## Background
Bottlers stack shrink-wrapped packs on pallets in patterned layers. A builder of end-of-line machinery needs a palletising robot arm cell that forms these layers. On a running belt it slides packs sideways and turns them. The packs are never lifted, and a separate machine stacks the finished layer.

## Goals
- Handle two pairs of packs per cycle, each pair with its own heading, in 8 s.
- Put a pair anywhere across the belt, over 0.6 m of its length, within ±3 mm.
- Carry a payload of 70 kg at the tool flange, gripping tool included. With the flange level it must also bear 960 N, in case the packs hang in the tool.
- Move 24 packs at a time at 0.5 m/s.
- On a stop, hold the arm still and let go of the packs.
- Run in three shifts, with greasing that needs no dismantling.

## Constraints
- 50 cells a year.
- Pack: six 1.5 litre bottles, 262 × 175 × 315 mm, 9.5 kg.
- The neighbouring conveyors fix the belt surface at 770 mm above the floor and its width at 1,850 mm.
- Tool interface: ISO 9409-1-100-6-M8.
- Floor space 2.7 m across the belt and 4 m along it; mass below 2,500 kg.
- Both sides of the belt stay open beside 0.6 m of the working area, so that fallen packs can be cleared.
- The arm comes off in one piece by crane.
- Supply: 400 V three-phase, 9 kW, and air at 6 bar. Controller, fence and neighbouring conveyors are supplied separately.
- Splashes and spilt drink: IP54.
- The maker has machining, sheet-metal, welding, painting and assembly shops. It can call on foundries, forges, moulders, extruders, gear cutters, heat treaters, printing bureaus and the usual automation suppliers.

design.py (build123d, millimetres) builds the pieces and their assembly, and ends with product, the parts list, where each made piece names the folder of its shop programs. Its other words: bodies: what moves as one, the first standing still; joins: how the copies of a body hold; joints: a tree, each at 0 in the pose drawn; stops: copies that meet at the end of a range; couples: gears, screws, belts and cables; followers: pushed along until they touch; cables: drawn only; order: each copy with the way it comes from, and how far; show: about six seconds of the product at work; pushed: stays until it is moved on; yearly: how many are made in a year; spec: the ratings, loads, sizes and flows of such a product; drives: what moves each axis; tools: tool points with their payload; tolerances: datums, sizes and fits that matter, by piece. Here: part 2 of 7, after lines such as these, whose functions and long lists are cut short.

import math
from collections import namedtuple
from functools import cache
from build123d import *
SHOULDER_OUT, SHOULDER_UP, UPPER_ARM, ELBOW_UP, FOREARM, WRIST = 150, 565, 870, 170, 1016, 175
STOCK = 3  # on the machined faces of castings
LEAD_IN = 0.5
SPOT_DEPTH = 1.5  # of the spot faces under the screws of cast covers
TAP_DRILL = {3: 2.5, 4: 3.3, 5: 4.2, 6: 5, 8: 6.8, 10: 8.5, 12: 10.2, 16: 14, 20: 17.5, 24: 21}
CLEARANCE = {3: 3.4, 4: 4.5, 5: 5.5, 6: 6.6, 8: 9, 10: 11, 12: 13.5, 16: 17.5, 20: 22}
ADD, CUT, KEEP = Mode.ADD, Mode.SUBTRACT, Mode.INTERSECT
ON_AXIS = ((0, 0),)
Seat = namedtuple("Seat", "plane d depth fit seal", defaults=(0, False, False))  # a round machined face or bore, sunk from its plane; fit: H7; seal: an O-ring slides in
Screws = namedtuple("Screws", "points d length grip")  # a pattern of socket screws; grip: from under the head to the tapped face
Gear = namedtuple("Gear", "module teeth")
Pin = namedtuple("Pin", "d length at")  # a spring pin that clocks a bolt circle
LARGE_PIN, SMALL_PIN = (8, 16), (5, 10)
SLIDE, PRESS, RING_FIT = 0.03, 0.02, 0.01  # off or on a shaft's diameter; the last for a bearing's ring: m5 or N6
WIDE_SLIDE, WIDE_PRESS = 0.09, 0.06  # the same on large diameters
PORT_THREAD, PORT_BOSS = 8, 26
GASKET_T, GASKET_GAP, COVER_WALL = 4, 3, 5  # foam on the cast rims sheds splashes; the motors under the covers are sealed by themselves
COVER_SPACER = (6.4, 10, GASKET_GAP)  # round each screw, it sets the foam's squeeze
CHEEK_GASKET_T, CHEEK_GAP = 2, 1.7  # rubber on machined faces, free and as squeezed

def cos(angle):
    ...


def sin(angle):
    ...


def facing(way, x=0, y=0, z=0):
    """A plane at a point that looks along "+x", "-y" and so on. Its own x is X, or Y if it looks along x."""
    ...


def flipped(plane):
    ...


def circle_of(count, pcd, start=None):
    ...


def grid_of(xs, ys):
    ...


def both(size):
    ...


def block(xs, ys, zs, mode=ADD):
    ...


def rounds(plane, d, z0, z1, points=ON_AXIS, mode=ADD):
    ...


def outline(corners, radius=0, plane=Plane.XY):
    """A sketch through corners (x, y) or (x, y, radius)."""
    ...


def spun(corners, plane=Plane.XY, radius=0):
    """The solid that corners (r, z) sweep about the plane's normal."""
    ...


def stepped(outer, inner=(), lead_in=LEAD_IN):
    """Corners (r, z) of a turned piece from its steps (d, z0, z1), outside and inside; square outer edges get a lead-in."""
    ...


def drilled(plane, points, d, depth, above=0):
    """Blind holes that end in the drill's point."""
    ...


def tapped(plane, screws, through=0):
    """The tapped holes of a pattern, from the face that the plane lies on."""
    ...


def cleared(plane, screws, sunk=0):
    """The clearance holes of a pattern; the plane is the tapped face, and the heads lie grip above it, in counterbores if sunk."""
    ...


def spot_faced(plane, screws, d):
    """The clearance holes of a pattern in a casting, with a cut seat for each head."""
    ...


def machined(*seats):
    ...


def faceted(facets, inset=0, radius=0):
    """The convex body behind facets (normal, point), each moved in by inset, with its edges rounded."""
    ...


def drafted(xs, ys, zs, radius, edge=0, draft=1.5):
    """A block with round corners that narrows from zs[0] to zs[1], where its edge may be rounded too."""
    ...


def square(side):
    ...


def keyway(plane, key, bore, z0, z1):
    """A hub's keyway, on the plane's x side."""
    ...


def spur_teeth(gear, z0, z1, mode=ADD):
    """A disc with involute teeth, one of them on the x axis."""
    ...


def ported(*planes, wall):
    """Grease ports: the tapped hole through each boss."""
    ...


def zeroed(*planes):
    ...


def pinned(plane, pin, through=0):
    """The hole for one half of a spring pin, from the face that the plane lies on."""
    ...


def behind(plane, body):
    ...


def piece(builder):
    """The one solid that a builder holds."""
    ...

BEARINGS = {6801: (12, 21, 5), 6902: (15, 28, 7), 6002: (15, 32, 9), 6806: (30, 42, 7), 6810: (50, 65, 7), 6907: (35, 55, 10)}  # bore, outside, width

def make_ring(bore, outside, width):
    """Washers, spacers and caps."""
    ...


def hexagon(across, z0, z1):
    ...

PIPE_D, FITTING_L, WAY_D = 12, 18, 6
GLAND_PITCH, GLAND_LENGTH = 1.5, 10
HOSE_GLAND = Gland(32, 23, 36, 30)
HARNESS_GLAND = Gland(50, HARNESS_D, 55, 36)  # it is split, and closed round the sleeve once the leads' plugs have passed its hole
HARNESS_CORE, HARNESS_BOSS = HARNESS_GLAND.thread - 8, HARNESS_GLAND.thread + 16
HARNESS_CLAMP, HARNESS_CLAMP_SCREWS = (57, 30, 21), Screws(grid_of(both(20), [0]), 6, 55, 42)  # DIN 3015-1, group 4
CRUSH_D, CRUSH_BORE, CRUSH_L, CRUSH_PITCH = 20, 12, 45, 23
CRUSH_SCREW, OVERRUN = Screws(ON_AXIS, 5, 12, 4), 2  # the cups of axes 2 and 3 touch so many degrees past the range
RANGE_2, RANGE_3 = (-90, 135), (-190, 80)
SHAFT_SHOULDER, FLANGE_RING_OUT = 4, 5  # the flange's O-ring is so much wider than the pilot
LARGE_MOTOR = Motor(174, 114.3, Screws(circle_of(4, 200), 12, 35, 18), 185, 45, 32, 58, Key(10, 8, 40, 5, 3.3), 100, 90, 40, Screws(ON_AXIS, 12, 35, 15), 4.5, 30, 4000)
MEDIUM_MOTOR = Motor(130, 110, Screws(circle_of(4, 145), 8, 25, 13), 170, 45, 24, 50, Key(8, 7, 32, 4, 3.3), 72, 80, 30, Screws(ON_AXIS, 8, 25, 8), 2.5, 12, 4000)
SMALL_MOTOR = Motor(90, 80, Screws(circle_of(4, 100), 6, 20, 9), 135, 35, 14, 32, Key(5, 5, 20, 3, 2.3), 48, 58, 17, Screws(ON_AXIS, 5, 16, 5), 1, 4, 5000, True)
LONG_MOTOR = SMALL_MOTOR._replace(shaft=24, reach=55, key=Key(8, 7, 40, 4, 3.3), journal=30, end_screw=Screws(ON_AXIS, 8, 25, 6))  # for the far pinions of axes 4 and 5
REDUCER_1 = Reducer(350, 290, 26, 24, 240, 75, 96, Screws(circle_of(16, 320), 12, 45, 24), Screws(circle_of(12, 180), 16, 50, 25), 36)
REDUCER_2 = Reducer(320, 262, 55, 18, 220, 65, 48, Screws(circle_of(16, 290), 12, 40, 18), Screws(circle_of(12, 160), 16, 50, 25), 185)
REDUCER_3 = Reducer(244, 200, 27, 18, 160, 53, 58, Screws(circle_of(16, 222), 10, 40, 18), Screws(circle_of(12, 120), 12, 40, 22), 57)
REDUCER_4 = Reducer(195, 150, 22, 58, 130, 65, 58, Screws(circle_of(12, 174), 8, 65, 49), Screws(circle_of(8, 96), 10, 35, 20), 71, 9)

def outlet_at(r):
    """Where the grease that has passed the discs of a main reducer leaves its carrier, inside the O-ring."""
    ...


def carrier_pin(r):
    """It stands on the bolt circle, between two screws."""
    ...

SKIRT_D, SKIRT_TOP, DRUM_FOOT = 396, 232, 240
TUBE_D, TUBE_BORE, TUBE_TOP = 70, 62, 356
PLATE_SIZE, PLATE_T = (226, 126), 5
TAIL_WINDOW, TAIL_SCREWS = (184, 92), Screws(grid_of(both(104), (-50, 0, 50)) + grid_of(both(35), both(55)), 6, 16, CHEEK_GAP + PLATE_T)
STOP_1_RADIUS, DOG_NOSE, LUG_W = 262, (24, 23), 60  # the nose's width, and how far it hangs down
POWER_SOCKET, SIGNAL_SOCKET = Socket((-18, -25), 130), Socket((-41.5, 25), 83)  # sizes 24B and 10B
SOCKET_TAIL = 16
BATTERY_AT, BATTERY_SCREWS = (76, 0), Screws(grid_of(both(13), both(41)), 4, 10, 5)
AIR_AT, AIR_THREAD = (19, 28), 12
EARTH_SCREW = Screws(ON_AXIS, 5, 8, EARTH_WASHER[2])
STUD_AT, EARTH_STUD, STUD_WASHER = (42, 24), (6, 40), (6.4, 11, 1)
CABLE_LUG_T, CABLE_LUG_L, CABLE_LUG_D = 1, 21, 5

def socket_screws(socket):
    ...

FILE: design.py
PLATE_PATTERNS = [(socket.at, socket_screws(socket)) for socket in (POWER_SOCKET, SIGNAL_SOCKET)] + [(BATTERY_AT, BATTERY_SCREWS)]


def make_connector_plate():
    with BuildPart() as plate:
        with BuildSketch():
            RectangleRounded(*PLATE_SIZE, 8)
            for socket in (POWER_SOCKET, SIGNAL_SOCKET):
                with Locations(socket.at):
                    RectangleRounded(socket.holes - 18, 35, 3, mode=CUT)
            with Locations(BATTERY_AT):
                Circle(5.5, mode=CUT)
        extrude(amount=PLATE_T)
        cleared(Plane.XY, TAIL_SCREWS)
        for at, screws in PLATE_PATTERNS:
            tapped(facing("+z", *at, PLATE_T), screws, PLATE_T)
        rounds(Plane.XY, AIR_THREAD, 0, PLATE_T, [AIR_AT], CUT)
        rounds(Plane.XY, EARTH_STUD[0], 0, PLATE_T, [STUD_AT], CUT)
    return piece(plate)


def make_plate_gasket():
    with BuildPart() as gasket:
        with BuildSketch():
            RectangleRounded(*PLATE_SIZE, 8)
            RectangleRounded(*TAIL_WINDOW, 14, mode=CUT)
        extrude(amount=CHEEK_GASKET_T)
        cleared(Plane.XY, TAIL_SCREWS)
    return piece(gasket)


def make_socket(socket):
    """With its flange seal, keyed insert and the pins for the plug's levers."""
    half, screws = socket.holes / 2, socket_screws(socket)
    with BuildPart() as housing:
        add(drafted(both(half + 5), both(21.5), (0, screws.grip), 4, draft=0.5))
        add(drafted(both(half - 6), both(19), (1, 28), 5, draft=0.5))
        block(both(half - 13), both(15), (-SOCKET_TAIL, 0))
        block(both(half - 9), both(16), (12, 28), CUT)
        block(both(3), (13, 16), (12, 26))
        for way in ("-x", "+x"):
            rounds(facing(way, z=18), 6, half - 7, half - 1)
        cleared(Plane.XY, screws)
    return piece(housing)


def make_battery_box():
    with BuildPart() as box:
        add(drafted(both(20), both(46), (0, BATTERY_SCREWS.grip), 4, draft=0.5))
        add(drafted(both(19.5), both(35), (1, 62), 6, 3))
        rounds(Plane.XY, 10, -8, 0)
        rounds(Plane.XY, 16, 61, 66)
        cleared(Plane.XY, BATTERY_SCREWS)
    return piece(box)


@cache
def make_cable_lug():
    """Its barrel runs along x."""
    with BuildPart() as lug:
        rounds(Plane.XY, STUD_WASHER[1], 0, CABLE_LUG_T)
        block((0, 14), both(2), (0, CABLE_LUG_T))
        rounds(facing("+x", z=CABLE_LUG_T / 2), CABLE_LUG_D, 12, CABLE_LUG_L)
        rounds(Plane.XY, STUD_WASHER[0], 0, CABLE_LUG_T, mode=CUT)
    return piece(lug)


def make_air_inlet():
    with BuildPart() as inlet:
        rounds(Plane.XY, AIR_THREAD, -16, 22)
        hexagon(17, 0, 7)
        rounds(Plane.XY, 8, -16, 22, mode=CUT)
    return piece(inlet)


# ---------------------------------------------------------------- turret, shoulder cover and the drive of axis 1
DRUM_D, DECK, TURRET_WALL, CHAMBER_TOP = 460, 352, 10, 336
BARREL_FACE, MOTOR_2_FACE, MOTOR_1_FACE = 50, -55, 358
CENTRE_GEAR, PINION_1, MOTOR_1_ANGLE = Gear(2.5, 102), Gear(2.5, 26), 249
MOTOR_1_OUT = CENTRE_GEAR.module * (CENTRE_GEAR.teeth + PINION_1.teeth) / 2
SIDE_WALL, HOOD_X = 47, 52  # the cover reaches over motor 1 to the side wall, behind this x
CARRYING_WALL, EDGE_FLANGE = 20, (45, 32)  # the two walls that carry the barrel; the width and depth of the flange along the side wall's free edge
SHOULDER_FACETS = [
    ((0, -1, 0), (0, -322, 0)),  # over the end of motor 2
    ((0, -0.13, 1), (150, -322, 660)),  # top
    ((1, -0.12, 0), (256, -322, 0)),  # front
    ((0.8, -0.4, -0.48), (258, -322, 510)),  # chin
    ((0, -0.93, -0.34), (0, -322, 478)),  # lower side
    ((-0.23, -1, 0), (75, -322, 0)),  # rear side
    ((-0.2, -0.13, 1), (75, -322, 660)),  # rear top
    ((-1, -0.08, 0), (-156, -265, 0)),  # rear
    ((-0.48, 0.3, 0.8), (-135, -265, 640)),  # over motor 1
    ((0.7, 0.03, 0.7), (256, -322, 660)),  # brow
    ((0.8, 0.3, -0.5), (296, -150, 500)),  # under the barrel
    ((0, 1, 0), (0, SIDE_WALL, 0)),
    ((0, 0, -1), (0, 0, 318)),
]
RIM_SLOPE, LIP, LIP_T, RIM_SPOT = 59, 17, 8, 13
LIP_TOP = GASKET_GAP + LIP_T
COVER_SCREW = (6, 18, LIP_TOP - SPOT_DEPTH)
RIM = Plane((0, -268, 322), x_dir=(1, 0, 0), z_dir=(0, -sin(RIM_SLOPE), cos(RIM_SLOPE)))
DECK_ON_RIM = (DECK - RIM.origin.Z) / sin(RIM_SLOPE)
AXIS_2 = facing("+y", SHOULDER_OUT, BARREL_FACE, SHOULDER_UP)
MOTOR_1_SEAT = facing("+z", MOTOR_1_OUT * cos(MOTOR_1_ANGLE), MOTOR_1_OUT * sin(MOTOR_1_ANGLE), MOTOR_1_FACE)
MOTOR_2_SEAT = facing("-y", SHOULDER_OUT, MOTOR_2_FACE, SHOULDER_UP)
DRUM_SEAT = facing("-z", z=DRUM_FOOT)
TUBE_SEAL = (TUBE_D, 90, 10)
ARM_LUG = ((-46, 46), (70, 110), (172, 226))  # on the upper arm; it meets the cups of axis 2
NOSE_2 = (125, (40, 84), (172, 220))  # the cast buttresses that they stand on: length, y and radii
NOSE_2_FACE, AT_STOPS_2 = ARM_LUG[0][1] + CRUSH_L, {side: Pos(SHOULDER_OUT, 0, SHOULDER_UP) * Rot(0, end + side * OVERRUN, 0) for side, end in zip((-1, 1), RANGE_2)}
CRUSH_2 = [Plane(place * facing("-x" if side > 0 else "+x", side * NOSE_2_FACE, 72, sum(NOSE_2[2]) / 2 + z).location) for side, place in AT_STOPS_2.items() for z in both(CRUSH_PITCH / 2)]
BULKHEAD, TURRET_GLAND = (-150, -42, 490), facing("-x", -184, -4, 450)  # the rear wall is the turret's own behind, beyond and below these
TURRET_EARTH = facing("+z", 42, -90, DECK)
LUG_X, LUG_Z = (205, 296), (214, 268)
LUG_SIDE, DOG_SCREWS = facing("+y", STOP_1_RADIUS, LUG_W / 2, 241), Screws(grid_of(both(14), [9]), 16, 80, 52)
# new grease goes in on the input side of each reducer, and drives the old out through its output
TURRET_PORTS = [Plane((236 * cos(115), 236 * sin(115), 280), z_dir=(cos(115), sin(115), 0)), Plane((SHOULDER_OUT + 166 * sin(55), -14, SHOULDER_UP + 166 * cos(55)), z_dir=(sin(55), 0, cos(55)))]
PORT_2_THREAD, PORT_2_WAY = 14, 50
TURRET_ZEROS = [facing("+y", 0, DRUM_D / 2, 265), facing("+x", SHOULDER_OUT + REDUCER_2.d / 2, 35, SHOULDER_UP)]
TURRET_SEATS = {
    "face for reducer 1": Seat(DRUM_SEAT, REDUCER_1.d + 16),
    "pilot of reducer 1": Seat(DRUM_SEAT, REDUCER_1.pilot, 30, True, True),
    "seat of the tube seal": Seat(facing("-z", z=CHAMBER_TOP), TUBE_SEAL[1], TUBE_SEAL[2], True),
    "pilot of motor 1": Seat(MOTOR_1_SEAT, LARGE_MOTOR.pilot, 28, True),
    "face for reducer 2": Seat(AXIS_2, REDUCER_2.d + 6),
    "pilot of reducer 2": Seat(AXIS_2, REDUCER_2.pilot, REDUCER_2.rear + 2, True, True),
    "pilot of motor 2": Seat(MOTOR_2_SEAT, LARGE_MOTOR.pilot, 27, True),
}


@cache
def rim_corners(grow):
    """Where the shoulder's facets meet the rim, grown by so much: corners in the rim's coordinates, anticlockwise from the rear of its lower edge."""
    cut = behind(RIM, faceted(SHOULDER_FACETS)).faces().filter_by(RIM).sort_by_distance(RIM.origin)[0]
    points = [v.center() for v in RIM.to_local_coords(cut).outer_wire().offset_2d(grow, Kind.INTERSECTION).vertices()]
    return [(p.X, p.Y) for p in sorted(points, key=lambda p: math.atan2(p.Y - 200, p.X - 50))]


def rim_screws():
    """Three along the lower edge, two on each long edge up the front, one on each short one, and one on top."""
    corners = rim_corners(LIP - 8.5)
    points = [(-100, corners[0][1]), (30, corners[0][1]), (150, corners[0][1]), (HOOD_X + 40, max(y for _, y in corners))]
    front = [(Vector(a), Vector(b) - Vector(a)) for a, b in zip(corners[1:], corners[2:]) if min(a[0], b[0]) > 150 and math.dist(a, b) > 60]
    points += [tuple(a + run * share)[:2] for a, run in front for share in ((0.25, 0.75) if run.length > 130 else (0.5,))]
    return Screws([(round(x, 1), round(y, 1)) for x, y in points], *COVER_SCREW)


def lip(z0, z1, inside):
    """The band along the rim, open where the hood reaches back."""
    with BuildSketch(RIM.offset(z0)) as band:
        add(outline(rim_corners(LIP), 14))
        add(outline(rim_corners(-inside), 4), mode=CUT)
        add(outline([(-300, DECK_ON_RIM), (HOOD_X, DECK_ON_RIM), (HOOD_X, 600), (-300, 600)]), mode=CUT)
    extrude(band.sketch, z1 - z0)


def barrel(grow=0):
    face, radius = MOTOR_2_FACE - BARREL_FACE, REDUCER_2.d / 2 + grow
    return spun([(0, face + 2 - grow), (122 + grow, face + 2 - grow, 8), (radius, -62, 20), (radius, STOCK), (0, STOCK)], AXIS_2)


def motor_pad(plane, m, height):
    extrude(outline(square(m.side + 2), 0.12 * m.side, plane.offset(STOCK)), -STOCK - height)


def motor_seat(plane, m):
    extrude(outline(square(m.side + 3), 0.12 * m.side, plane), STOCK, mode=CUT)
    tapped(plane, m.screws)


def hood_room(gap):
    """Where the cover's hood stands in place of the turret's walls."""
    x, y, z = BULKHEAD
    with BuildPart() as room:
        block((-300, HOOD_X - gap), (-300, SIDE_WALL - TURRET_WALL - gap), (DECK + gap, 800))
        block((-300, x + gap), (y - gap, SIDE_WALL), (0, z + gap), CUT)
    return room.part


def carrying_walls():
    """The inner part of the side wall, with its flange, and of the wall under the barrel; it stands clear of the hood and of motor 2."""
    over_motor, under_barrel, side = (SHOULDER_FACETS[k] for k in (8, 10, 11))
    width, depth = EDGE_FLANGE
    under_hood = behind(RIM.offset(-2), faceted(SHOULDER_FACETS, COVER_WALL + GASKET_GAP, 6))
    with BuildPart() as flange:
        add(behind(facing("-y", y=SIDE_WALL - width), under_hood))
        add(faceted([over_motor], depth), mode=CUT)
    with BuildPart() as walls:
        add(under_hood)
        add(faceted([under_barrel, side, ((0, 0, -1), (0, 0, DECK - CARRYING_WALL - 1))], CARRYING_WALL, 12), mode=CUT)
        add(flange.part)
        extrude(outline(square(LARGE_MOTOR.side + 8), 0.12 * LARGE_MOTOR.side, MOTOR_2_SEAT.offset(-2)), 300, mode=CUT)
    return walls.part


@cache
def turret_casting():
    with BuildPart() as turret:
        add(behind(RIM, faceted(SHOULDER_FACETS, radius=TURRET_WALL + 4)))
        add(faceted(SHOULDER_FACETS[:-1] + [((0, 0, -1), (0, 0, DECK - TURRET_WALL))], TURRET_WALL, 6), mode=CUT)
        add(hood_room(0), mode=CUT)
        add(carrying_walls())
        lip(-16, 0, TURRET_WALL - 1)
        _, y, z = RIM.from_local_coords((0, rim_corners(LIP)[0][1], 0))
        block((-150, 170), (y, y + 16), (z - 10, z - 0.5))  # a land under the lip, on which the casting stands to be milled
        add(spun([(0, DRUM_FOOT - STOCK), (REDUCER_1.d / 2 + 2, DRUM_FOOT - STOCK), (REDUCER_1.d / 2 + 8, DRUM_FOOT + 2), (DRUM_D / 2, DRUM_FOOT + 2, 8), (DRUM_D / 2, 305, 20), (205, DECK, 12), (0, DECK)]))
        add(behind(RIM.offset(-2), barrel()))
        motor_pad(MOTOR_1_SEAT, LARGE_MOTOR, 14)
        motor_pad(MOTOR_2_SEAT, LARGE_MOTOR, 8)
        extrude(outline([(LUG_X[0], LUG_Z[0] + 40), (LUG_X[0] + 25, LUG_Z[0]), (LUG_X[1], LUG_Z[0]), (LUG_X[1], LUG_Z[1] - 8), (LUG_X[0], LUG_Z[1] + 25)], 6, Plane.XZ), LUG_W / 2, both=True)
        (length, (y0, y1), (r0, r1)), tip = NOSE_2, NOSE_2_FACE
        for side, place in AT_STOPS_2.items():
            plane = Plane(place * facing("-y", y=y1).location)
            extrude(outline([(side * tip, r0), (side * (tip + length), r0), (side * (tip + length), r1), (side * tip, r1)], 5, plane), y1 - y0)
        rounds(TURRET_GLAND, HARNESS_BOSS, -16, 0)
        for plane, height in zip(TURRET_PORTS, (14, 24)):
            rounds(plane, PORT_BOSS, -height, 0)
        add(spun([(0, 230), (142, 230), (142, 270, 4), (178, 270, 8), (188, 255, 5), (218, 255, 8), (217, 302, 10), (198, CHAMBER_TOP, 8), (TUBE_D / 2 + 2, CHAMBER_TOP), (TUBE_D / 2 + 2, TURRET_GLAND.origin.Z, 30), (0, TURRET_GLAND.origin.Z)]), mode=CUT)  # gear chamber, and the harness's way up
        add(spun([(0, -82), (105, -82, 8), (128, -58, 8), (128, 10), (0, 10)], AXIS_2), mode=CUT)  # grease chamber of axis 2
        for plane in (MOTOR_1_SEAT, MOTOR_2_SEAT):
            rounds(plane, LARGE_MOTOR.pilot - 2 * STOCK, -27, 10, mode=CUT)
        rounds(TURRET_GLAND, HARNESS_CORE, -22, 1, mode=CUT)
    return piece(turret)


def make_turret():
    with BuildPart() as turret:
        add(turret_casting())
        machined(*TURRET_SEATS.values())
        motor_seat(MOTOR_1_SEAT, LARGE_MOTOR)
        motor_seat(MOTOR_2_SEAT, LARGE_MOTOR)
        tapped(DRUM_SEAT, REDUCER_1.case_screws, 32)
        tapped(AXIS_2, REDUCER_2.case_screws)
        tapped(RIM, rim_screws())
        tapped(LUG_SIDE, DOG_SCREWS)
        tapped(TURRET_EARTH, EARTH_SCREW)
        for plane in CRUSH_2:
            tapped(plane, CRUSH_SCREW)
        rounds(TURRET_GLAND, HARNESS_GLAND.thread, -22, 0, mode=CUT)
        ported(TURRET_PORTS[0], wall=40)
        ported(TURRET_PORTS[1], wall=PORT_2_THREAD)
        drilled(TURRET_PORTS[1], ON_AXIS, TAP_DRILL[PORT_THREAD], PORT_2_WAY)
        zeroed(*TURRET_ZEROS)
    return piece(turret)


def hood(gap):
    """The cover's shell behind the rim; its free edges stand so far off the turret's deck, walls and barrel."""
    with BuildPart() as shell:
        add(behind(RIM.offset(GASKET_GAP), faceted(SHOULDER_FACETS, radius=COVER_WALL + 6)))
        add(hood_room(gap), mode=KEEP)
        add(faceted(SHOULDER_FACETS, COVER_WALL, 6), mode=CUT)
        add(barrel(gap), mode=CUT)
    return shell.part


@cache
def shoulder_cover_casting():
    with BuildPart() as cover:
        add(faceted(SHOULDER_FACETS, radius=COVER_WALL + 6))
        split(bisect_by=RIM.offset(GASKET_GAP), keep=Keep.TOP)
        lip(GASKET_GAP, LIP_TOP, 20)
        add(faceted(SHOULDER_FACETS, COVER_WALL, 6), mode=CUT)
        add(barrel(GASKET_GAP), mode=CUT)
        add(hood(GASKET_GAP))
    return piece(cover)


def make_hood_seal():
    # a strip of foam along the hood's free edges
    with BuildPart() as seal:
        add(hood(GASKET_GAP - GASKET_T))
        add(hood(GASKET_GAP), mode=CUT)
    return piece(seal)


def make_shoulder_cover():
    with BuildPart() as cover:
        add(shoulder_cover_casting())
        spot_faced(RIM, rim_screws(), RIM_SPOT)
    return piece(cover)


def make_shoulder_gasket():
    with BuildPart() as gasket:
        lip(0, GASKET_T, COVER_WALL - 1)
        rounds(RIM, COVER_SPACER[1], 0, GASKET_T, rim_screws().points, CUT)
    return piece(gasket)


DOG_SIZE = (60, 50, DOG_SCREWS.grip + DOG_SCREWS.d)


def make_stop_dog():
    with BuildPart() as dog:
        block(both(DOG_SIZE[0] / 2), both(DOG_SIZE[1] / 2), (0, DOG_SIZE[2]))
        block(both(DOG_SIZE[0] / 2), (0, DOG_SIZE[1] / 2 + DOG_NOSE[1]), (0, DOG_NOSE[0]))
        cleared(Plane.XY, DOG_SCREWS, DOG_SCREWS.d)
    return piece(dog)


def centre_gear_blank(gear, sleeve):
    """It is screwed to a reducer's hollow input; z = 0 is that face, and z runs away from the reducer"""
    return [(gear.module * (gear.teeth + 2), -3, 22)], [(sleeve.d, -3, 0), (sleeve.bore + 2, 0, sleeve.screws.grip), (round(gear.module * (gear.teeth - 15.5)), sleeve.screws.grip, 22)]


def geared(gear, blank, z0, z1, width=None):
    """A turned blank with its teeth cut between z0 and z1."""
    tip = gear.module * (gear.teeth + 2)
    spur_teeth(gear, z0, z1)
    add(spun(stepped([(min(d, tip - 6 * gear.module), a, b) if d == tip else (d, a, b) for d, a, b in blank[0]], lead_in=0)))
    add(spun(stepped([(d + 1 if d == tip else d, a, b) for d, a, b in blank[0]], blank[1])), mode=KEEP)


def make_centre_gear(gear, sleeve):
    with BuildPart() as wheel:
        geared(gear, centre_gear_blank(gear, sleeve), -3, 22)
        cleared(Plane.XY, sleeve.screws)
    return piece(wheel)


# pinions stand in their motor's coordinates, keyed to its shaft and drawn against its shoulder by an end screw
Pinion = namedtuple("Pinion", "gear motor hub teeth_from teeth_to washer")  # washer: bore, outside, thickness
MOTOR_1_PINION = Pinion(PINION_1, LARGE_MOTOR, 52, 43, 70, (13, 44, 8))


def washer_seat(p):
    return p.motor.reach + p.motor.end_screw.grip - p.washer[2]


def pinion_blank(p):
    tip, seat = p.gear.module * (p.gear.teeth + 2), washer_seat(p)
    inner = [(p.motor.shaft, SHAFT_SHOULDER, seat)] + [(p.washer[1] + 2, seat, p.teeth_to)] * (seat < p.teeth_to)
    return [(p.hub, SHAFT_SHOULDER, p.teeth_from), (tip, p.teeth_from, p.teeth_to)], inner


def make_pinion(p):
    with BuildPart() as pinion:
        geared(p.gear, pinion_blank(p), p.teeth_from, p.teeth_to)
        keyway(Plane.XY, p.motor.key, p.motor.shaft, SHAFT_SHOULDER, washer_seat(p))
    return piece(pinion)


# ---------------------------------------------------------------- upper arm: axis 2 at the origin, axis 3 up z
ARM_WALL, ARM_CORNER, ARM_DRAFT = 10, 30, 2
ARM_ROWS = [(30, 118, 92, 186), (120, 126, 87, 203), (205, 104, 92, 213), (310, 84, 100, 220), (450, 74, 106, 224), (610, 72, 113, 226), (730, 79, 120, 224), (795, 90, 123, 217), (850, 82, 127, 203)]  # z, half width, y from, y to
ELBOW_FACE = 97
Hub = namedtuple("Hub", "z reducer face radius shoulder cap_radius end opening screws")  # face: the reducer's mounting face; shoulder, end: y where it narrows and ends
LOWER_HUB = Hub(0, REDUCER_2, BARREL_FACE, 167, 150, 122, 212, 200, Screws(circle_of(6, 222), 6, 12, 4))
UPPER_HUB = Hub(UPPER_ARM, REDUCER_3, ELBOW_FACE, 131, 185, 98, 228, 152, Screws(circle_of(6, 174), 6, 12, 4))
ARM_RIB, ARM_RIB_Y = [(60, 152), (132, 118), (122, 170), (60, 206)], (86, 135)
LUG_HEEL = ((58, 80), (172, 220))  # y and z of the lug's heel, which reaches toward the turret
# the cups of axis 3 stand on a second lug, square to the flanks of the elbow's nose as it meets them
NOSE_3_W, NOSE_3_RADII, NOSE_3_Y, CRUSH_3_RADIUS, EAR_Y = 44, (128, 176), (57, 113), 157, (88, 150)
NOSE_3_ANGLE, NOSE_3_MEETS = 90 + sum(RANGE_3) / 2, 180 - (RANGE_3[1] - RANGE_3[0]) / 2 - OVERRUN  # above the elbow's x; from the arm's middle line


def ear_point(radius):
    off = NOSE_3_W / 2 + CRUSH_L
    return radius * sin(NOSE_3_MEETS) - off * cos(NOSE_3_MEETS), UPPER_ARM - radius * cos(NOSE_3_MEETS) - off * sin(NOSE_3_MEETS)


ARM_EAR = [ear_point(CRUSH_3_RADIUS - 24), ear_point(CRUSH_3_RADIUS + 18), (44, UPPER_ARM - 196)]
CRUSH_3 = [Plane((side * x, EAR_Y[0] + 13, z), x_dir=(0, 1, 0), z_dir=(side * cos(NOSE_3_MEETS), 0, sin(NOSE_3_MEETS))) for side in (-1, 1) for x, z in [ear_point(CRUSH_3_RADIUS)]]
ARM_EARTH = facing("-y", 30, 106, 625)
# the harness climbs the arm's far side in two clamps, and enters the upper hub on axis 3
HARNESS_SEATS, HARNESS_WALL = [facing("+y", 0, y, z) for y, z in ((226, 260), (235, 520))], 24
TUBE_3_D, TUBE_3_BORE, TUBE_3_END = 42, 36, -22
ARM_ZEROS = [facing("+x", LOWER_HUB.radius, 82), facing("-x", -UPPER_HUB.radius, 128, UPPER_ARM)]


def hub_plane(hub, y=0):
    return facing("+y", 0, y, hub.z)


def hub_levels(hub):
    """y of the hub's rim, of the carrier's face and of the screws' heads."""
    out = hub.face + hub.reducer.out
    return hub.face + hub.reducer.flange + 2, out, out + hub.reducer.out_screws.grip


def hub_seats(hub):
    rim, out, heads = hub_levels(hub)
    return {
        "rim": Seat(flipped(hub_plane(hub, rim)), 2 * hub.radius + 6),
        "register of the carrier": Seat(flipped(hub_plane(hub, out - 4)), hub.reducer.out_d, 4, True),
        "face for the cap": Seat(hub_plane(hub, hub.end), 2 * hub.cap_radius + 16),
        "face for the carrier screws": Seat(hub_plane(hub, heads), hub.opening - 6),
    } | ({"seat of the cable tube": Seat(hub_plane(hub, heads), TUBE_3_D, heads - out + 1, True)} if hub is UPPER_HUB else {})


def hub_port(hub):
    """The grease outlet in the hub's web."""
    return Plane(hub_plane(hub, hub_levels(hub)[2]).location * Pos(outlet_at(hub.reducer)))


def drain_pipe_length(hub):
    return hub.end + hub.screws.grip + 1 - hub_levels(hub)[2]


def arm_loft(inset):
    sections = []
    for z, half, y0, y1 in ARM_ROWS:
        x, a, b, lean = half - inset, y0 + inset, y1 - inset, half * math.tan(math.radians(ARM_DRAFT))
        corner = ARM_CORNER - inset
        corners = [(-x, a + lean, corner), (0, a, 0), (x, a + lean, corner), (x, b - lean, corner), (0, b, 0), (-x, b - lean, corner)]
        sections.append(outline(corners, plane=Plane.XY.offset(z)).wire())
    return Solid.make_loft(sections)


@cache
def arm_skin():
    with BuildPart() as arm:
        add(arm_loft(0))
        for hub in (LOWER_HUB, UPPER_HUB):
            rim = hub_levels(hub)[0] - STOCK
            add(spun([(0, rim), (hub.radius - 1, rim), (hub.radius + 1, hub.shoulder, 30), (hub.cap_radius, hub.end + STOCK), (0, hub.end + STOCK)], hub_plane(hub)))
        add(faceted([((1, 0, 0), (ARM_LUG[0][1], 0, 0)), ((-1, 0, 0), (ARM_LUG[0][0], 0, 0)), ((0, -1, 0), (0, ARM_LUG[1][0], 0)), ((0, 1, 0), (0, ARM_LUG[1][1], 0)), ((0, 0, -1), (0, 0, 150)), ((0, -0.5, 1), (0, ARM_LUG[1][0], ARM_LUG[2][1]))], radius=5))
        extrude(outline(ARM_RIB, 6, facing("-y", y=ARM_RIB_Y[1])), ARM_RIB_Y[1] - ARM_RIB_Y[0])
        extrude(outline([(y, z) for y, z in zip((*LUG_HEEL[0], *LUG_HEEL[0][::-1]), (LUG_HEEL[1][0],) * 2 + (LUG_HEEL[1][1],) * 2)], 3, Plane.YZ), ARM_LUG[0][1], both=True)
        extrude(outline(ARM_EAR + [(-x, z) for x, z in ARM_EAR[::-1]], 4, facing("-y", y=EAR_Y[1])), EAR_Y[1] - EAR_Y[0])
        rounds(ARM_EARTH, 18, -14, 0)
        for plane in HARNESS_SEATS:
            extrude(outline([(x * (HARNESS_CLAMP[0] + 5), y * (HARNESS_CLAMP[1] + 5)) for x, y in square(1)], 10, plane), -16)
    return piece(arm)


@cache
def arm_casting():
    with BuildPart() as room:
        add(arm_loft(ARM_WALL))
        for hub in (LOWER_HUB, UPPER_HUB):
            rim, out, heads = hub_levels(hub)
            inside, opening = hub.radius - ARM_WALL - 1, hub.opening / 2
            add(spun([(0, out), (inside, out), (inside, hub.shoulder - 4, 20), (hub.cap_radius - 4, hub.end - 14, 4), (opening, hub.end - 14), (opening, hub.end + 10), (0, hub.end + 10)], hub_plane(hub)))
            add(spun([(0, 0), (hub.radius, 0), (hub.radius, out + 8), (opening + 24, out + 8, 6), (opening + 6, heads + STOCK, 6), (0, heads + STOCK)], hub_plane(hub)), mode=CUT)
    with BuildPart() as arm:
        add(arm_skin())
        add(room.part, mode=CUT)
        for hub in (LOWER_HUB, UPPER_HUB):
            inside = hub.radius - ARM_WALL
            add(spun([(0, 0), (inside + 1, 0), (inside, hub_levels(hub)[1] - 4, 2), (0, hub_levels(hub)[1] - 4)], hub_plane(hub)), mode=CUT)
    return piece(arm)


def make_upper_arm():
    with BuildPart() as arm:
        add(arm_casting())
        for hub in (LOWER_HUB, UPPER_HUB):
            machined(*hub_seats(hub).values())
            cleared(hub_plane(hub, hub_levels(hub)[1]), hub.reducer.out_screws)
            tapped(hub_plane(hub, hub.end), hub.screws, 16)
            pinned(hub_plane(hub, hub_levels(hub)[2]), carrier_pin(hub.reducer), hub.reducer.out_screws.grip)
            ported(hub_port(hub), wall=hub.reducer.out_screws.grip)
        for plane in HARNESS_SEATS:
            tapped(plane, HARNESS_CLAMP_SCREWS, HARNESS_WALL)
        for plane in CRUSH_3:
            tapped(plane, CRUSH_SCREW)
        tapped(ARM_EARTH, EARTH_SCREW)
        zeroed(*ARM_ZEROS)
    return piece(arm)


def make_hub_cap(hub):
    with BuildPart() as cap:
        rounds(Plane.XY, 2 * hub.cap_radius, 0, hub.screws.grip)
        cleared(Plane.XY, hub.screws)
        rounds(Plane.XY, PIPE_D + 0.6, 0, hub.screws.grip, [outlet_at(hub.reducer)], CUT)
        if hub is UPPER_HUB:
            rounds(Plane.XY, HARNESS_GLAND.thread + 0.5, 0, hub.screws.grip, mode=CUT)
    return piece(cap)


_, TUBE_3_SEAT, TUBE_3_HEAD = hub_levels(UPPER_HUB)
ELBOW_TUBE = ([(TUBE_3_D - 0.1, TUBE_3_END, TUBE_3_SEAT), (TUBE_3_D + WIDE_PRESS, TUBE_3_SEAT, TUBE_3_HEAD), (TUBE_3_D + 6, TUBE_3_HEAD, TUBE_3_HEAD + 5)], [(TUBE_3_BORE, TUBE_3_END, TUBE_3_HEAD + 5)])


def make_elbow_tube():
    """It takes the harness through the hollow reducer of axis 3, as the cable tube does on axis 1"""
    with BuildPart() as tube:
        add(spun(stepped(*ELBOW_TUBE, 1)))
    return piece(tube)


# ---------------------------------------------------------------- elbow: axis 3 at the origin, the forearm along x
ELBOW_WALL, GEARBOX_X, WRIST_MOTOR_FACE, REDUCER_4_FACE = 9, (42, 140), 40, 160

GEARBOX_FLOOR, GEARBOX_TOP, GEARBOX_Y = 80, 290, (-182, 80)
BACK_PLATE_Y, MOTOR_3_FACE = (-18, -4), -20
BACK_PLATE_WEB = (80, 130)  # between these x the back plate runs on into the gearbox's floor
GEARBOX_SIDES = [
    ((0, 0, 1), (0, 0, GEARBOX_TOP)),
    ((0, 0, -1), (0, 0, GEARBOX_FLOOR)),
    ((0, -1, 0), (0, GEARBOX_Y[0], 0)),
    ((0, 1, 0), (0, GEARBOX_Y[1], 0)),
    ((0, -1, 0.75), (0, GEARBOX_Y[0], 242)),
    ((0, 0.7, 1), (0, 52, GEARBOX_TOP)),
]
GEARBOX_FACETS = GEARBOX_SIDES + [((1, 0, 0), (GEARBOX_X[1], 0, 0)), ((1, -0.9, 0), (GEARBOX_X[1], -140, 0)), ((0.7, 0, 1), (GEARBOX_X[1], 0, 281))]
# the cover over the wrist motors narrows toward the rear
WRIST_COVER_FACETS = [((-0.03, y, z), (GEARBOX_X[0], *point[1:])) for (_, y, z), point in GEARBOX_SIDES]
WRIST_COVER_FACETS += [((-1, 0, 0.3), (-196, 0, GEARBOX_FLOOR)), ((-0.55, 0, 1), (-108, 0, GEARBOX_TOP - 4)), ((1, 0, 0), (100, 0, 0))]
WRIST_COVER_STEP = (-21, 126)  # y and z beyond which it clears the barrel
WRIST_COVER_SEAT = facing("-x", GEARBOX_X[0])
WRIST_COVER_SCREWS = Screws([(-190, -172), (-190, -228), (88, -218), (88, -256)], *COVER_SCREW)
SIDE_COVER_FACE = -250
SIDE_COVER_FACETS = [
    ((0, -1, 0), (0, SIDE_COVER_FACE, 0)),
    ((-0.97, -0.03, -0.25), (-203, SIDE_COVER_FACE, 50)),
    ((-0.6, -0.03, -0.8), (-180, SIDE_COVER_FACE, -56)),
    ((0, -0.03, -1), (0, SIDE_COVER_FACE, -84)),
    ((0.4, -0.03, -0.92), (84, SIDE_COVER_FACE, -72)),
    ((1, -0.03, 0), (122, SIDE_COVER_FACE, 0)),
    ((-0.66, -0.1, 0.75), (-200, SIDE_COVER_FACE, 62)),
    ((0.55, -0.8, 0.22), (84, SIDE_COVER_FACE, -55)),
    ((0.3, -0.8, 0.52), (40, SIDE_COVER_FACE, 50)),
    ((0, -0.88, 0.47), (0, SIDE_COVER_FACE, 106)),
    ((0, 1, 0), (0, 40, 0)),
]
SIDE_COVER_SEAT = facing("-y", y=BACK_PLATE_Y[0])
SIDE_COVER_SCREWS = Screws([(-208, -2), (-130, -101), (5, -101), (139, -15)], *COVER_SCREW)
EAR_D, WRIST_COVER_SPOT, SIDE_COVER_SPOT = 24, 15, 16
AXIS_3, AXIS_4 = facing("+y", y=ELBOW_FACE), facing("+x", REDUCER_4_FACE, 0, ELBOW_UP)
# motor 3 stands behind the axis, which leaves that free for the harness
CENTRE_GEAR_3, PINION_3, CHAMBER_3_FLOOR, PINION_3_ROOM = Gear(2, 84), Gear(2, 24), 2, (92, 70)
MOTOR_3_PINION, TUBE_3_SEAL = Pinion(PINION_3, MEDIUM_MOTOR, 38, 30, 53, (8.4, 30, 5)), (TUBE_3_D, 62, 7)
MOTOR_3_SEAT, MOTOR_3_PAD = facing("-y", -CENTRE_GEAR_3.module * (CENTRE_GEAR_3.teeth + PINION_3.teeth) / 2, MOTOR_3_FACE), MEDIUM_MOTOR._replace(side=120)
# gears 4, 5 and 6 lie one behind the other on the forearm's axis; their motors stand round it
GEAR_4, PINION_4, GEAR_6, PINION_6 = Gear(1.5, 86), Gear(1.5, 46), Gear(1.5, 48), Gear(1.5, 24)
WRIST_PINIONS = [Pinion(PINION_4, LONG_MOTOR, 42, *teeth, (8.4, 30, 5)) for teeth in ((67, 85), (47, 63))] + [Pinion(PINION_6, SMALL_MOTOR, 30, 27, 43, (5.3, 20, 4))]
WRIST_GEARS, WRIST_MOTOR_ANGLES = (GEAR_4, GEAR_4, GEAR_6), (140, 200, 63)
WRIST_MOTOR_SEATS = [
    facing("-x", WRIST_MOTOR_FACE, apart * cos(angle), ELBOW_UP + apart * sin(angle))
    for gear, p, angle in zip(WRIST_GEARS, WRIST_PINIONS, WRIST_MOTOR_ANGLES)
    for apart in [gear.module * (gear.teeth + p.gear.teeth) / 2]
]
ELBOW_EARTH = facing("-y", 70, BACK_PLATE_Y[0], -30)
HOSE_GLANDS = [facing("-y", 44, SIDE_COVER_FACE, -42), Plane(Plane(SIDE_COVER_FACETS[7][1], z_dir=SIDE_COVER_FACETS[7][0]).intersect(Axis((92, 0, 40), (0, 1, 0))), z_dir=SIDE_COVER_FACETS[7][0])]
HOLDER_PAD, HOLDER_PAD_SCREWS = facing("+z", 88, -12, GEARBOX_TOP + 4), Screws(grid_of(both(18), both(18)), 8, 16, 6)
ELBOW_PORTS = [Plane((128 * cos(-20), 40, 128 * sin(-20)), z_dir=(cos(-20), 0, sin(-20))), facing("+z", 92, -90, GEARBOX_TOP + 3)]
ELBOW_BOND = Plane((128 * cos(-60), 14, 128 * sin(-60)), x_dir=(0, 1, 0), z_dir=(cos(-60), 0, sin(-60)))
HOSE_CLIP_SEAT, HOSE_CLIP_SCREW = facing("-y", 88, GEARBOX_Y[0] - 14, 200), Screws(ON_AXIS, 5, 10, 2)
HOSES, HOSE_CLIP_W = ((-18, 20), (16, 16)), 16  # in their clip: the place and diameter of the black hose and the blue one
ELBOW_ZEROS = [facing("-x", -REDUCER_3.d / 2, 84), facing("+y", REDUCER_4_FACE - 10, REDUCER_4.d / 2, ELBOW_UP)]
# a bearing in the gearbox's rear wall backs gear 6, and through it gear 5
REAR_WALL, END_PLAY = facing("+x", WRIST_MOTOR_FACE + 21, 0, ELBOW_UP), 0.5
REAR_BEARING = REAR_WALL.origin.X - BEARINGS[6801][2]
REAR_SEATS = {
    "seat of the rear bearing": Seat(REAR_WALL, BEARINGS[6801][1], BEARINGS[6801][2] + END_PLAY, True),
    "room for its inner ring": Seat(REAR_WALL.offset(-BEARINGS[6801][2] - END_PLAY), 17, 1.5),
}
ELBOW_SEATS = {
    "face for reducer 3": Seat(AXIS_3, REDUCER_3.d + 6),
    "pilot of reducer 3": Seat(AXIS_3, REDUCER_3.pilot, REDUCER_3.rear + 2, True, True),
    "seat of the tube seal": Seat(facing("+y", y=CHAMBER_3_FLOOR), *TUBE_3_SEAL[1:], True),
    "pilot of motor 3": Seat(MOTOR_3_SEAT, MEDIUM_MOTOR.pilot, 6, True),
    "face for reducer 4": Seat(AXIS_4, REDUCER_4.d + 8),
    "pilot of reducer 4": Seat(AXIS_4, REDUCER_4.pilot, 32, True, True),
    **{f"pilot of motor {k}": Seat(plane, SMALL_MOTOR.pilot, 23, True) for k, plane in enumerate(WRIST_MOTOR_SEATS, 4)},
}


def side_cover_body(inset, radius):
    return faceted(SIDE_COVER_FACETS, inset, radius)


@cache
def elbow_casting():
    barrel_radius = REDUCER_3.d / 2
    with BuildPart() as chamber:
        add(faceted(GEARBOX_FACETS + [((-1, 0, 0), (REAR_WALL.origin.X - ELBOW_WALL, 0, 0))], ELBOW_WALL, 6))
        rounds(AXIS_3, REDUCER_3.d + 2, BACK_PLATE_Y[0] - ELBOW_FACE - 1, 10, mode=CUT)
        rounds(AXIS_4, REDUCER_4.pilot - 2 * STOCK, -50, 10)
    with BuildPart() as elbow:
        add(side_cover_body(-1, 12))
        block((-300, 300), BACK_PLATE_Y, (-300, GEARBOX_FLOOR - 2), KEEP)
        block(BACK_PLATE_WEB, BACK_PLATE_Y, (GEARBOX_FLOOR - 5, GEARBOX_FLOOR + 5))
        rounds(SIDE_COVER_SEAT, EAR_D + 2, BACK_PLATE_Y[0] - BACK_PLATE_Y[1], 0, SIDE_COVER_SCREWS.points)
        add(spun([(0, BACK_PLATE_Y[0]), (barrel_radius, BACK_PLATE_Y[0], 4), (barrel_radius, ELBOW_FACE + STOCK), (0, ELBOW_FACE + STOCK)], facing("+y")))
        add(behind(WRIST_COVER_SEAT, faceted(GEARBOX_FACETS, radius=12)))
        rounds(WRIST_COVER_SEAT, EAR_D, -20, 0, WRIST_COVER_SCREWS.points)
        add(spun([(0, -45), (REDUCER_4.d / 2 - 8, -45), (REDUCER_4.d / 2 + 1, -30, 10), (REDUCER_4.d / 2, STOCK), (0, STOCK)], AXIS_4))
        motor_pad(MOTOR_3_SEAT, MOTOR_3_PAD, 25)
        add(spun([(0, 0), (PINION_3_ROOM[0] / 2 + ELBOW_WALL, 0), (PINION_3_ROOM[0] / 2 + ELBOW_WALL, PINION_3_ROOM[1] + ELBOW_WALL, 14), (0, PINION_3_ROOM[1] + ELBOW_WALL)], flipped(MOTOR_3_SEAT)))
        for radii, top in ((NOSE_3_RADII, NOSE_3_Y[1]), ((barrel_radius - 10, NOSE_3_RADII[0] + 10), ELBOW_FACE - 2)):
            nose = Plane(facing("-y", y=top).location * Rot(0, 0, NOSE_3_ANGLE))
            extrude(outline([(r, w) for r, w in zip((*radii, *radii[::-1]), (-NOSE_3_W / 2,) * 2 + (NOSE_3_W / 2,) * 2)], 4, nose), top - NOSE_3_Y[0])
        for plane in WRIST_MOTOR_SEATS:
            motor_pad(plane, SMALL_MOTOR._replace(side=SMALL_MOTOR.side - 2), 4)
        extrude(outline(square(56), 8, HOLDER_PAD.offset(STOCK)), -STOCK - 10)
        for plane in (*ELBOW_PORTS, ELBOW_BOND):
            rounds(plane, PORT_BOSS, -10, 0)
        rounds(HOSE_CLIP_SEAT, 18, -18, 0)
        add(chamber.part, mode=CUT)
        add(spun([(0, -30), (TUBE_3_D / 2 + 2, -30), (TUBE_3_D / 2 + 2, CHAMBER_3_FLOOR), (106, CHAMBER_3_FLOOR, 10), (106, 56, 6), (97, 66, 4), (97, 110), (0, 110)], facing("+y")), mode=CUT)  # grease chamber of axis 3
        add(spun([(0, -10), (PINION_3_ROOM[0] / 2, -10), (PINION_3_ROOM[0] / 2, PINION_3_ROOM[1], 6), (0, PINION_3_ROOM[1])], flipped(MOTOR_3_SEAT)), mode=CUT)
        for plane in WRIST_MOTOR_SEATS:
            rounds(plane, SMALL_MOTOR.pilot - 2 * STOCK, -23, 10, mode=CUT)
    return piece(elbow)


def make_elbow_housing():
    with BuildPart() as elbow:
        add(elbow_casting())
        machined(*ELBOW_SEATS.values(), *REAR_SEATS.values())
        motor_seat(MOTOR_3_SEAT, MOTOR_3_PAD)
        for plane in WRIST_MOTOR_SEATS:
            motor_seat(plane, SMALL_MOTOR)
        extrude(outline(square(58), 8, HOLDER_PAD), STOCK, mode=CUT)
        tapped(HOLDER_PAD, HOLDER_PAD_SCREWS, 15)
        tapped(AXIS_3, REDUCER_3.case_screws)
        tapped(AXIS_4, REDUCER_4.case_screws)
        tapped(WRIST_COVER_SEAT, WRIST_COVER_SCREWS)
        tapped(SIDE_COVER_SEAT, SIDE_COVER_SCREWS)
        tapped(ELBOW_EARTH, EARTH_SCREW)
        tapped(ELBOW_BOND, EARTH_SCREW)
        tapped(HOSE_CLIP_SEAT, HOSE_CLIP_SCREW)
        zeroed(*ELBOW_ZEROS)
        ported(*ELBOW_PORTS, wall=24)
    return piece(elbow)


# each cover is shut all round; the wrist motors' leads cross between them by two windows, with a foam ring between
WRIST_COVER_SIDE = Plane(WRIST_COVER_FACETS[2][1], x_dir=(1, -0.03, 0), z_dir=WRIST_COVER_FACETS[2][0])
CABLE_WINDOW, WINDOW_SEAL = Plane(WRIST_COVER_SIDE.location * Pos(-54, 120)), (34, 52, GASKET_T)


def wrist_cover_body(inset):
    y, z = WRIST_COVER_STEP
    step = faceted([((0.03, -1, 0), (GEARBOX_X[0], y - inset, 0)), ((0.03, 0, 1), (GEARBOX_X[0], 0, z + inset))], radius=4 + inset)
    return faceted(WRIST_COVER_FACETS, inset, 12 - inset) - step


@cache
def wrist_cover_casting():
    with BuildPart() as cover:
        add(wrist_cover_body(0))
        rounds(WRIST_COVER_SEAT, EAR_D, 0, LIP_TOP, WRIST_COVER_SCREWS.points)
        add(wrist_cover_body(COVER_WALL), mode=CUT)
        split(bisect_by=WRIST_COVER_SEAT.offset(GASKET_GAP), keep=Keep.TOP)
        rounds(CABLE_WINDOW, WINDOW_SEAL[0], -COVER_WALL - 1, 1, mode=CUT)
    return piece(cover)


@cache
def make_wrist_motor_cover():
    with BuildPart() as cover:
        add(wrist_cover_casting())
        spot_faced(WRIST_COVER_SEAT, WRIST_COVER_SCREWS, WRIST_COVER_SPOT)
    return piece(cover)


def side_cover_shell(inset):
    """It is stepped round the gearbox, the other cover and reducer 4."""
    step = faceted([(WRIST_COVER_SIDE.z_dir, WRIST_COVER_SIDE.offset(GASKET_GAP + inset).origin), ((0, 0, -1), (0, 0, GEARBOX_FLOOR - 2 - inset))], radius=6 + inset)
    return side_cover_body(inset, 11 - inset) - step - Solid.make_cylinder(REDUCER_4.d / 2 + 3 + inset, 60, AXIS_4.offset(-50 - inset))


@cache
def side_cover_casting():
    with BuildPart() as cover:
        add(side_cover_shell(0))
        rounds(SIDE_COVER_SEAT, EAR_D, 0, LIP_TOP, SIDE_COVER_SCREWS.points)
        add(side_cover_shell(COVER_WALL), mode=CUT)
        split(bisect_by=SIDE_COVER_SEAT.offset(GASKET_GAP), keep=Keep.TOP)
        rounds(CABLE_WINDOW, WINDOW_SEAL[0], 0, GASKET_GAP + COVER_WALL + 1, mode=CUT)
    return piece(cover)


@cache
def make_side_cover():
    with BuildPart() as cover:
        add(side_cover_casting())
        spot_faced(SIDE_COVER_SEAT, SIDE_COVER_SCREWS, SIDE_COVER_SPOT)
        for plane in HOSE_GLANDS:
            rounds(plane, HOSE_GLAND.thread, -GLAND_LENGTH - 2, 0, mode=CUT)
    return piece(cover)


def make_gasket(cover, seat, screws):
    """Cut to the cover's rim."""
    with BuildPart() as gasket:
        rim = cover.faces().filter_by(seat).sort_by_distance(seat.origin + seat.z_dir * GASKET_GAP)
        rim = max((f for f in rim if abs(seat.to_local_coords(f.center()).Z - GASKET_GAP) < 0.01), key=lambda f: f.area)
        extrude(rim.moved(Pos(-seat.z_dir * GASKET_GAP)), GASKET_T, dir=seat.z_dir)
        rounds(seat, COVER_SPACER[1], 0, GASKET_T, screws.points, CUT)
    return piece(gasket)


def make_wrist_motor_gasket():
    return make_gasket(make_wrist_motor_cover(), WRIST_COVER_SEAT, WRIST_COVER_SCREWS)


def make_side_gasket():
    return make_gasket(make_side_cover(), SIDE_COVER_SEAT, SIDE_COVER_SCREWS)


def make_hose_clip():
    """Its loops run along y, one on each side of the screw."""
    t = HOSE_CLIP_SCREW.grip
    with BuildPart() as clip:
        block([x for x, _ in HOSES], both(HOSE_CLIP_W / 2), (0, t))
        for x, d in HOSES:
            rounds(facing("+y", x, 0, d / 2 + t), d + 1.5 * t, *both(HOSE_CLIP_W / 2))
            rounds(facing("+y", x, 0, d / 2 + t + 0.2), d, *both(HOSE_CLIP_W / 2), mode=CUT)
        cleared(Plane.XY, HOSE_CLIP_SCREW)
    return piece(clip)


# the holder of the head's conduit stands on a strap above the forearm's reducer
STRAP_X, STRAP_W, STRAP_T = (-30, 190), 64, HOLDER_PAD_SCREWS.grip
HOLDER_AT, HOLDER_SCREWS = 115, Screws(grid_of(both(26), both(23)), 6, 16, STRAP_T)
INSERT = (HOLDER_SCREWS.d, 8, 12.7)
CONDUIT_D, HOLDER_UP, HOLDER_LENGTH = 44, 38, 150
CONDUIT_RING = (CONDUIT_D, 52, 10)  # it grips the conduit's end, and is pulled against a shoulder in the holder
CONDUIT_SEAL_L, CONDUIT_LEADS = 15, ((-10, 0, 20), (10, 6, 16))  # the rubber plug behind it, with a hole for each hose


def make_holder_strap():
    with BuildPart() as strap:
        extrude(outline([(x, y * STRAP_W / 2) for x, y in zip((*STRAP_X, *STRAP_X[::-1]), (-1, -1, 1, 1))], 8), STRAP_T)
        cleared(Plane.XY, HOLDER_PAD_SCREWS)
        cleared(facing("+z", HOLDER_AT), HOLDER_SCREWS)
    return piece(strap)


def make_conduit_holder():
    length = HOLDER_LENGTH
    with BuildPart() as holder:
        extrude(outline([(-32, 0, 3), (32, 0, 3), (32, HOLDER_UP + 32, 18), (-32, HOLDER_UP + 32, 18)], plane=facing("+x", -length / 2)), length - 14)
        extrude(outline([(-48, 0, 3), (48, 0, 3), (48, HOLDER_UP + 42, 20), (-48, HOLDER_UP + 42, 20)], plane=facing("+x", length / 2 - 14)), 14)
        rounds(facing("+x", z=HOLDER_UP), CONDUIT_D + 2, -length / 2, length / 2, mode=CUT)
        rounds(facing("+x", z=HOLDER_UP), CONDUIT_RING[1], -length / 2, CONDUIT_RING[2], mode=CUT)
        rounds(Plane.XY, INSERT[1], 0, INSERT[2], HOLDER_SCREWS.points, CUT)
        rounds(Plane.XY, CLEARANCE[HOLDER_SCREWS.d], 0, INSERT[2] + 4, HOLDER_SCREWS.points, CUT)
    return piece(holder)


def make_conduit_seal():
    with BuildPart() as seal:
        add(make_ring(0, CONDUIT_RING[1], CONDUIT_SEAL_L))
        for x, y, d in CONDUIT_LEADS:
            rounds(Plane.XY, d, 0, CONDUIT_SEAL_L, [(x, y)], CUT)
    return piece(seal)


# ---------------------------------------------------------------- forearm and its shafts: z is their axis, and counts from axis 3
FOREARM_D, FOREARM_WALL, COLLAR_D = 150, 8, 190
COLLAR_Z = (REDUCER_4_FACE + REDUCER_4.out, 285)
NECK_Z = (FOREARM - 200, FOREARM - 85)
FLANGE_T, NECK_FLANGE_D, FOREARM_SPIGOT, SPIGOT_L = 14, 168, 120, 5
FOREARM_SCREWS = Screws(circle_of(12, 172), 8, 30, FLANGE_T)
NECK_SCREWS = Screws(circle_of(12, 150), 8, 25, 12)
FOREARM_PIN, NECK_PIN = (Pin(*LARGE_PIN, (round(math.hypot(*screws.points[0])), 0)) for screws in (FOREARM_SCREWS, NECK_SCREWS))
SHAFT_SEAL = (38, 62, 7)
SEAL_BACK = COLLAR_Z[0] + SHAFT_SEAL[2] + 11  # it goes in from the reducer's side, past the room from which the old grease leaves
COLLAR_PORT, PORT_4_THREAD, PORT_4_WAY = facing("-x", -COLLAR_D / 2, 0, COLLAR_Z[0] + 6.5), 12, (COLLAR_D - SHAFT_SEAL[1]) / 2 + 1
COLLAR_ZERO = facing("+x", COLLAR_D / 2, 0, COLLAR_Z[0] + 8)
COLLAR_WEB = COLLAR_Z[0] + REDUCER_4.out_screws.grip
COLLAR = (
    [(COLLAR_D, COLLAR_Z[0] - 4, COLLAR_Z[1])],
    [(REDUCER_4.out_d, COLLAR_Z[0] - 4, COLLAR_Z[0]), (SHAFT_SEAL[1], COLLAR_Z[0], SEAL_BACK), (46, SEAL_BACK, COLLAR_WEB), (FOREARM_SPIGOT, COLLAR_WEB, COLLAR_Z[1])],
)


def make_collar():
    with BuildPart() as collar:
        add(spun(stepped(*COLLAR, 1)))
        cleared(facing("+z", z=COLLAR_Z[0]), REDUCER_4.out_screws)
        tapped(facing("+z", z=COLLAR_Z[1]), FOREARM_SCREWS)
        pinned(facing("-z", z=COLLAR_Z[0]), carrier_pin(REDUCER_4))
        pinned(facing("+z", z=COLLAR_Z[1]), FOREARM_PIN)
        zeroed(COLLAR_ZERO)
        ported(COLLAR_PORT, wall=PORT_4_THREAD)
        drilled(COLLAR_PORT, ON_AXIS, TAP_DRILL[PORT_THREAD], PORT_4_WAY)
    return piece(collar)


FOREARM_BOSS_D, FOREARM_BOSSES = 22, [facing("+y", 0, FOREARM_D / 2 + 9, z) for z in (380, 700)]  # tapped, for a user's hose clamps
FOREARM_BOSS_HOLES = Screws(grid_of(both(22), [0]), 8, 8, 0)


def forearm_outside():
    (z0, z1), tube, neck = (COLLAR_Z[1], NECK_Z[0]), FOREARM_D / 2, NECK_FLANGE_D / 2
    return [(FOREARM_SPIGOT / 2 + STOCK, z0 - SPIGOT_L - STOCK), (FOREARM_SPIGOT / 2 + STOCK + 1, z0 - STOCK - 1), (COLLAR_D / 2, z0 - STOCK), (COLLAR_D / 2, z0 + FLANGE_T), (tube, z0 + FLANGE_T, 2), (tube, z1 - 45, 30), (neck, z1 - 26, 10), (neck, z1 + STOCK)]


@cache
def forearm_casting():
    (z0, z1), inside, mouth = (COLLAR_Z[1], NECK_Z[0]), FOREARM_D / 2 - FOREARM_WALL, FOREARM_SPIGOT / 2
    with BuildPart() as forearm:
        add(spun(forearm_outside() + [(mouth - STOCK, z1 + STOCK), (mouth - STOCK, z1 - 20, 6), (inside, z1 - 45, 20), (inside, z0 + 30, 20), (mouth - 7, z0 + 10, 6), (mouth - 7, z0 - SPIGOT_L - STOCK)]))
        for plane in FOREARM_BOSSES:
            rounds(plane, FOREARM_BOSS_D, -17.5, 0, FOREARM_BOSS_HOLES.points)
    return piece(forearm)


FOREARM_SEATS = {"face for the wrist": Seat(facing("+z", z=NECK_Z[0]), NECK_FLANGE_D + 6), "register of the wrist": Seat(facing("+z", z=NECK_Z[0]), FOREARM_SPIGOT, SPIGOT_L + 2, True)}


def spigot(plane, d, length, outside):
    """Faces a casting at the plane, and leaves a spigot standing on it."""
    add(spun([(d / 2, 0), (outside / 2, 0), (outside / 2, length + STOCK + 1), (0, length + STOCK + 1), (0, length), (d / 2 - LEAD_IN, length), (d / 2, length - LEAD_IN)], plane), mode=CUT)


def make_forearm():
    with BuildPart() as forearm:
        add(forearm_casting())
        spigot(facing("-z", z=COLLAR_Z[1]), FOREARM_SPIGOT - SLIDE, SPIGOT_L, COLLAR_D + 4)
        machined(*FOREARM_SEATS.values())
        cleared(facing("+z", z=COLLAR_Z[1]), FOREARM_SCREWS)
        tapped(facing("+z", z=NECK_Z[0]), NECK_SCREWS)
        pinned(facing("-z", z=COLLAR_Z[1]), FOREARM_PIN)
        pinned(facing("+z", z=NECK_Z[0]), NECK_PIN)
        for plane in FOREARM_BOSSES:
            tapped(plane, FOREARM_BOSS_HOLES)
    return piece(forearm)


NECK_END_D, NECK_FLATS = 124, (40, 68, 76)  # half height at the end, and where the flats run out so far back
NECK_BEARINGS = (FOREARM - 185, FOREARM - 110)
HOUSING_SCREWS, HOUSING_SPIGOT = Screws(grid_of(both(43), both(22)), 10, 120, 104), 68
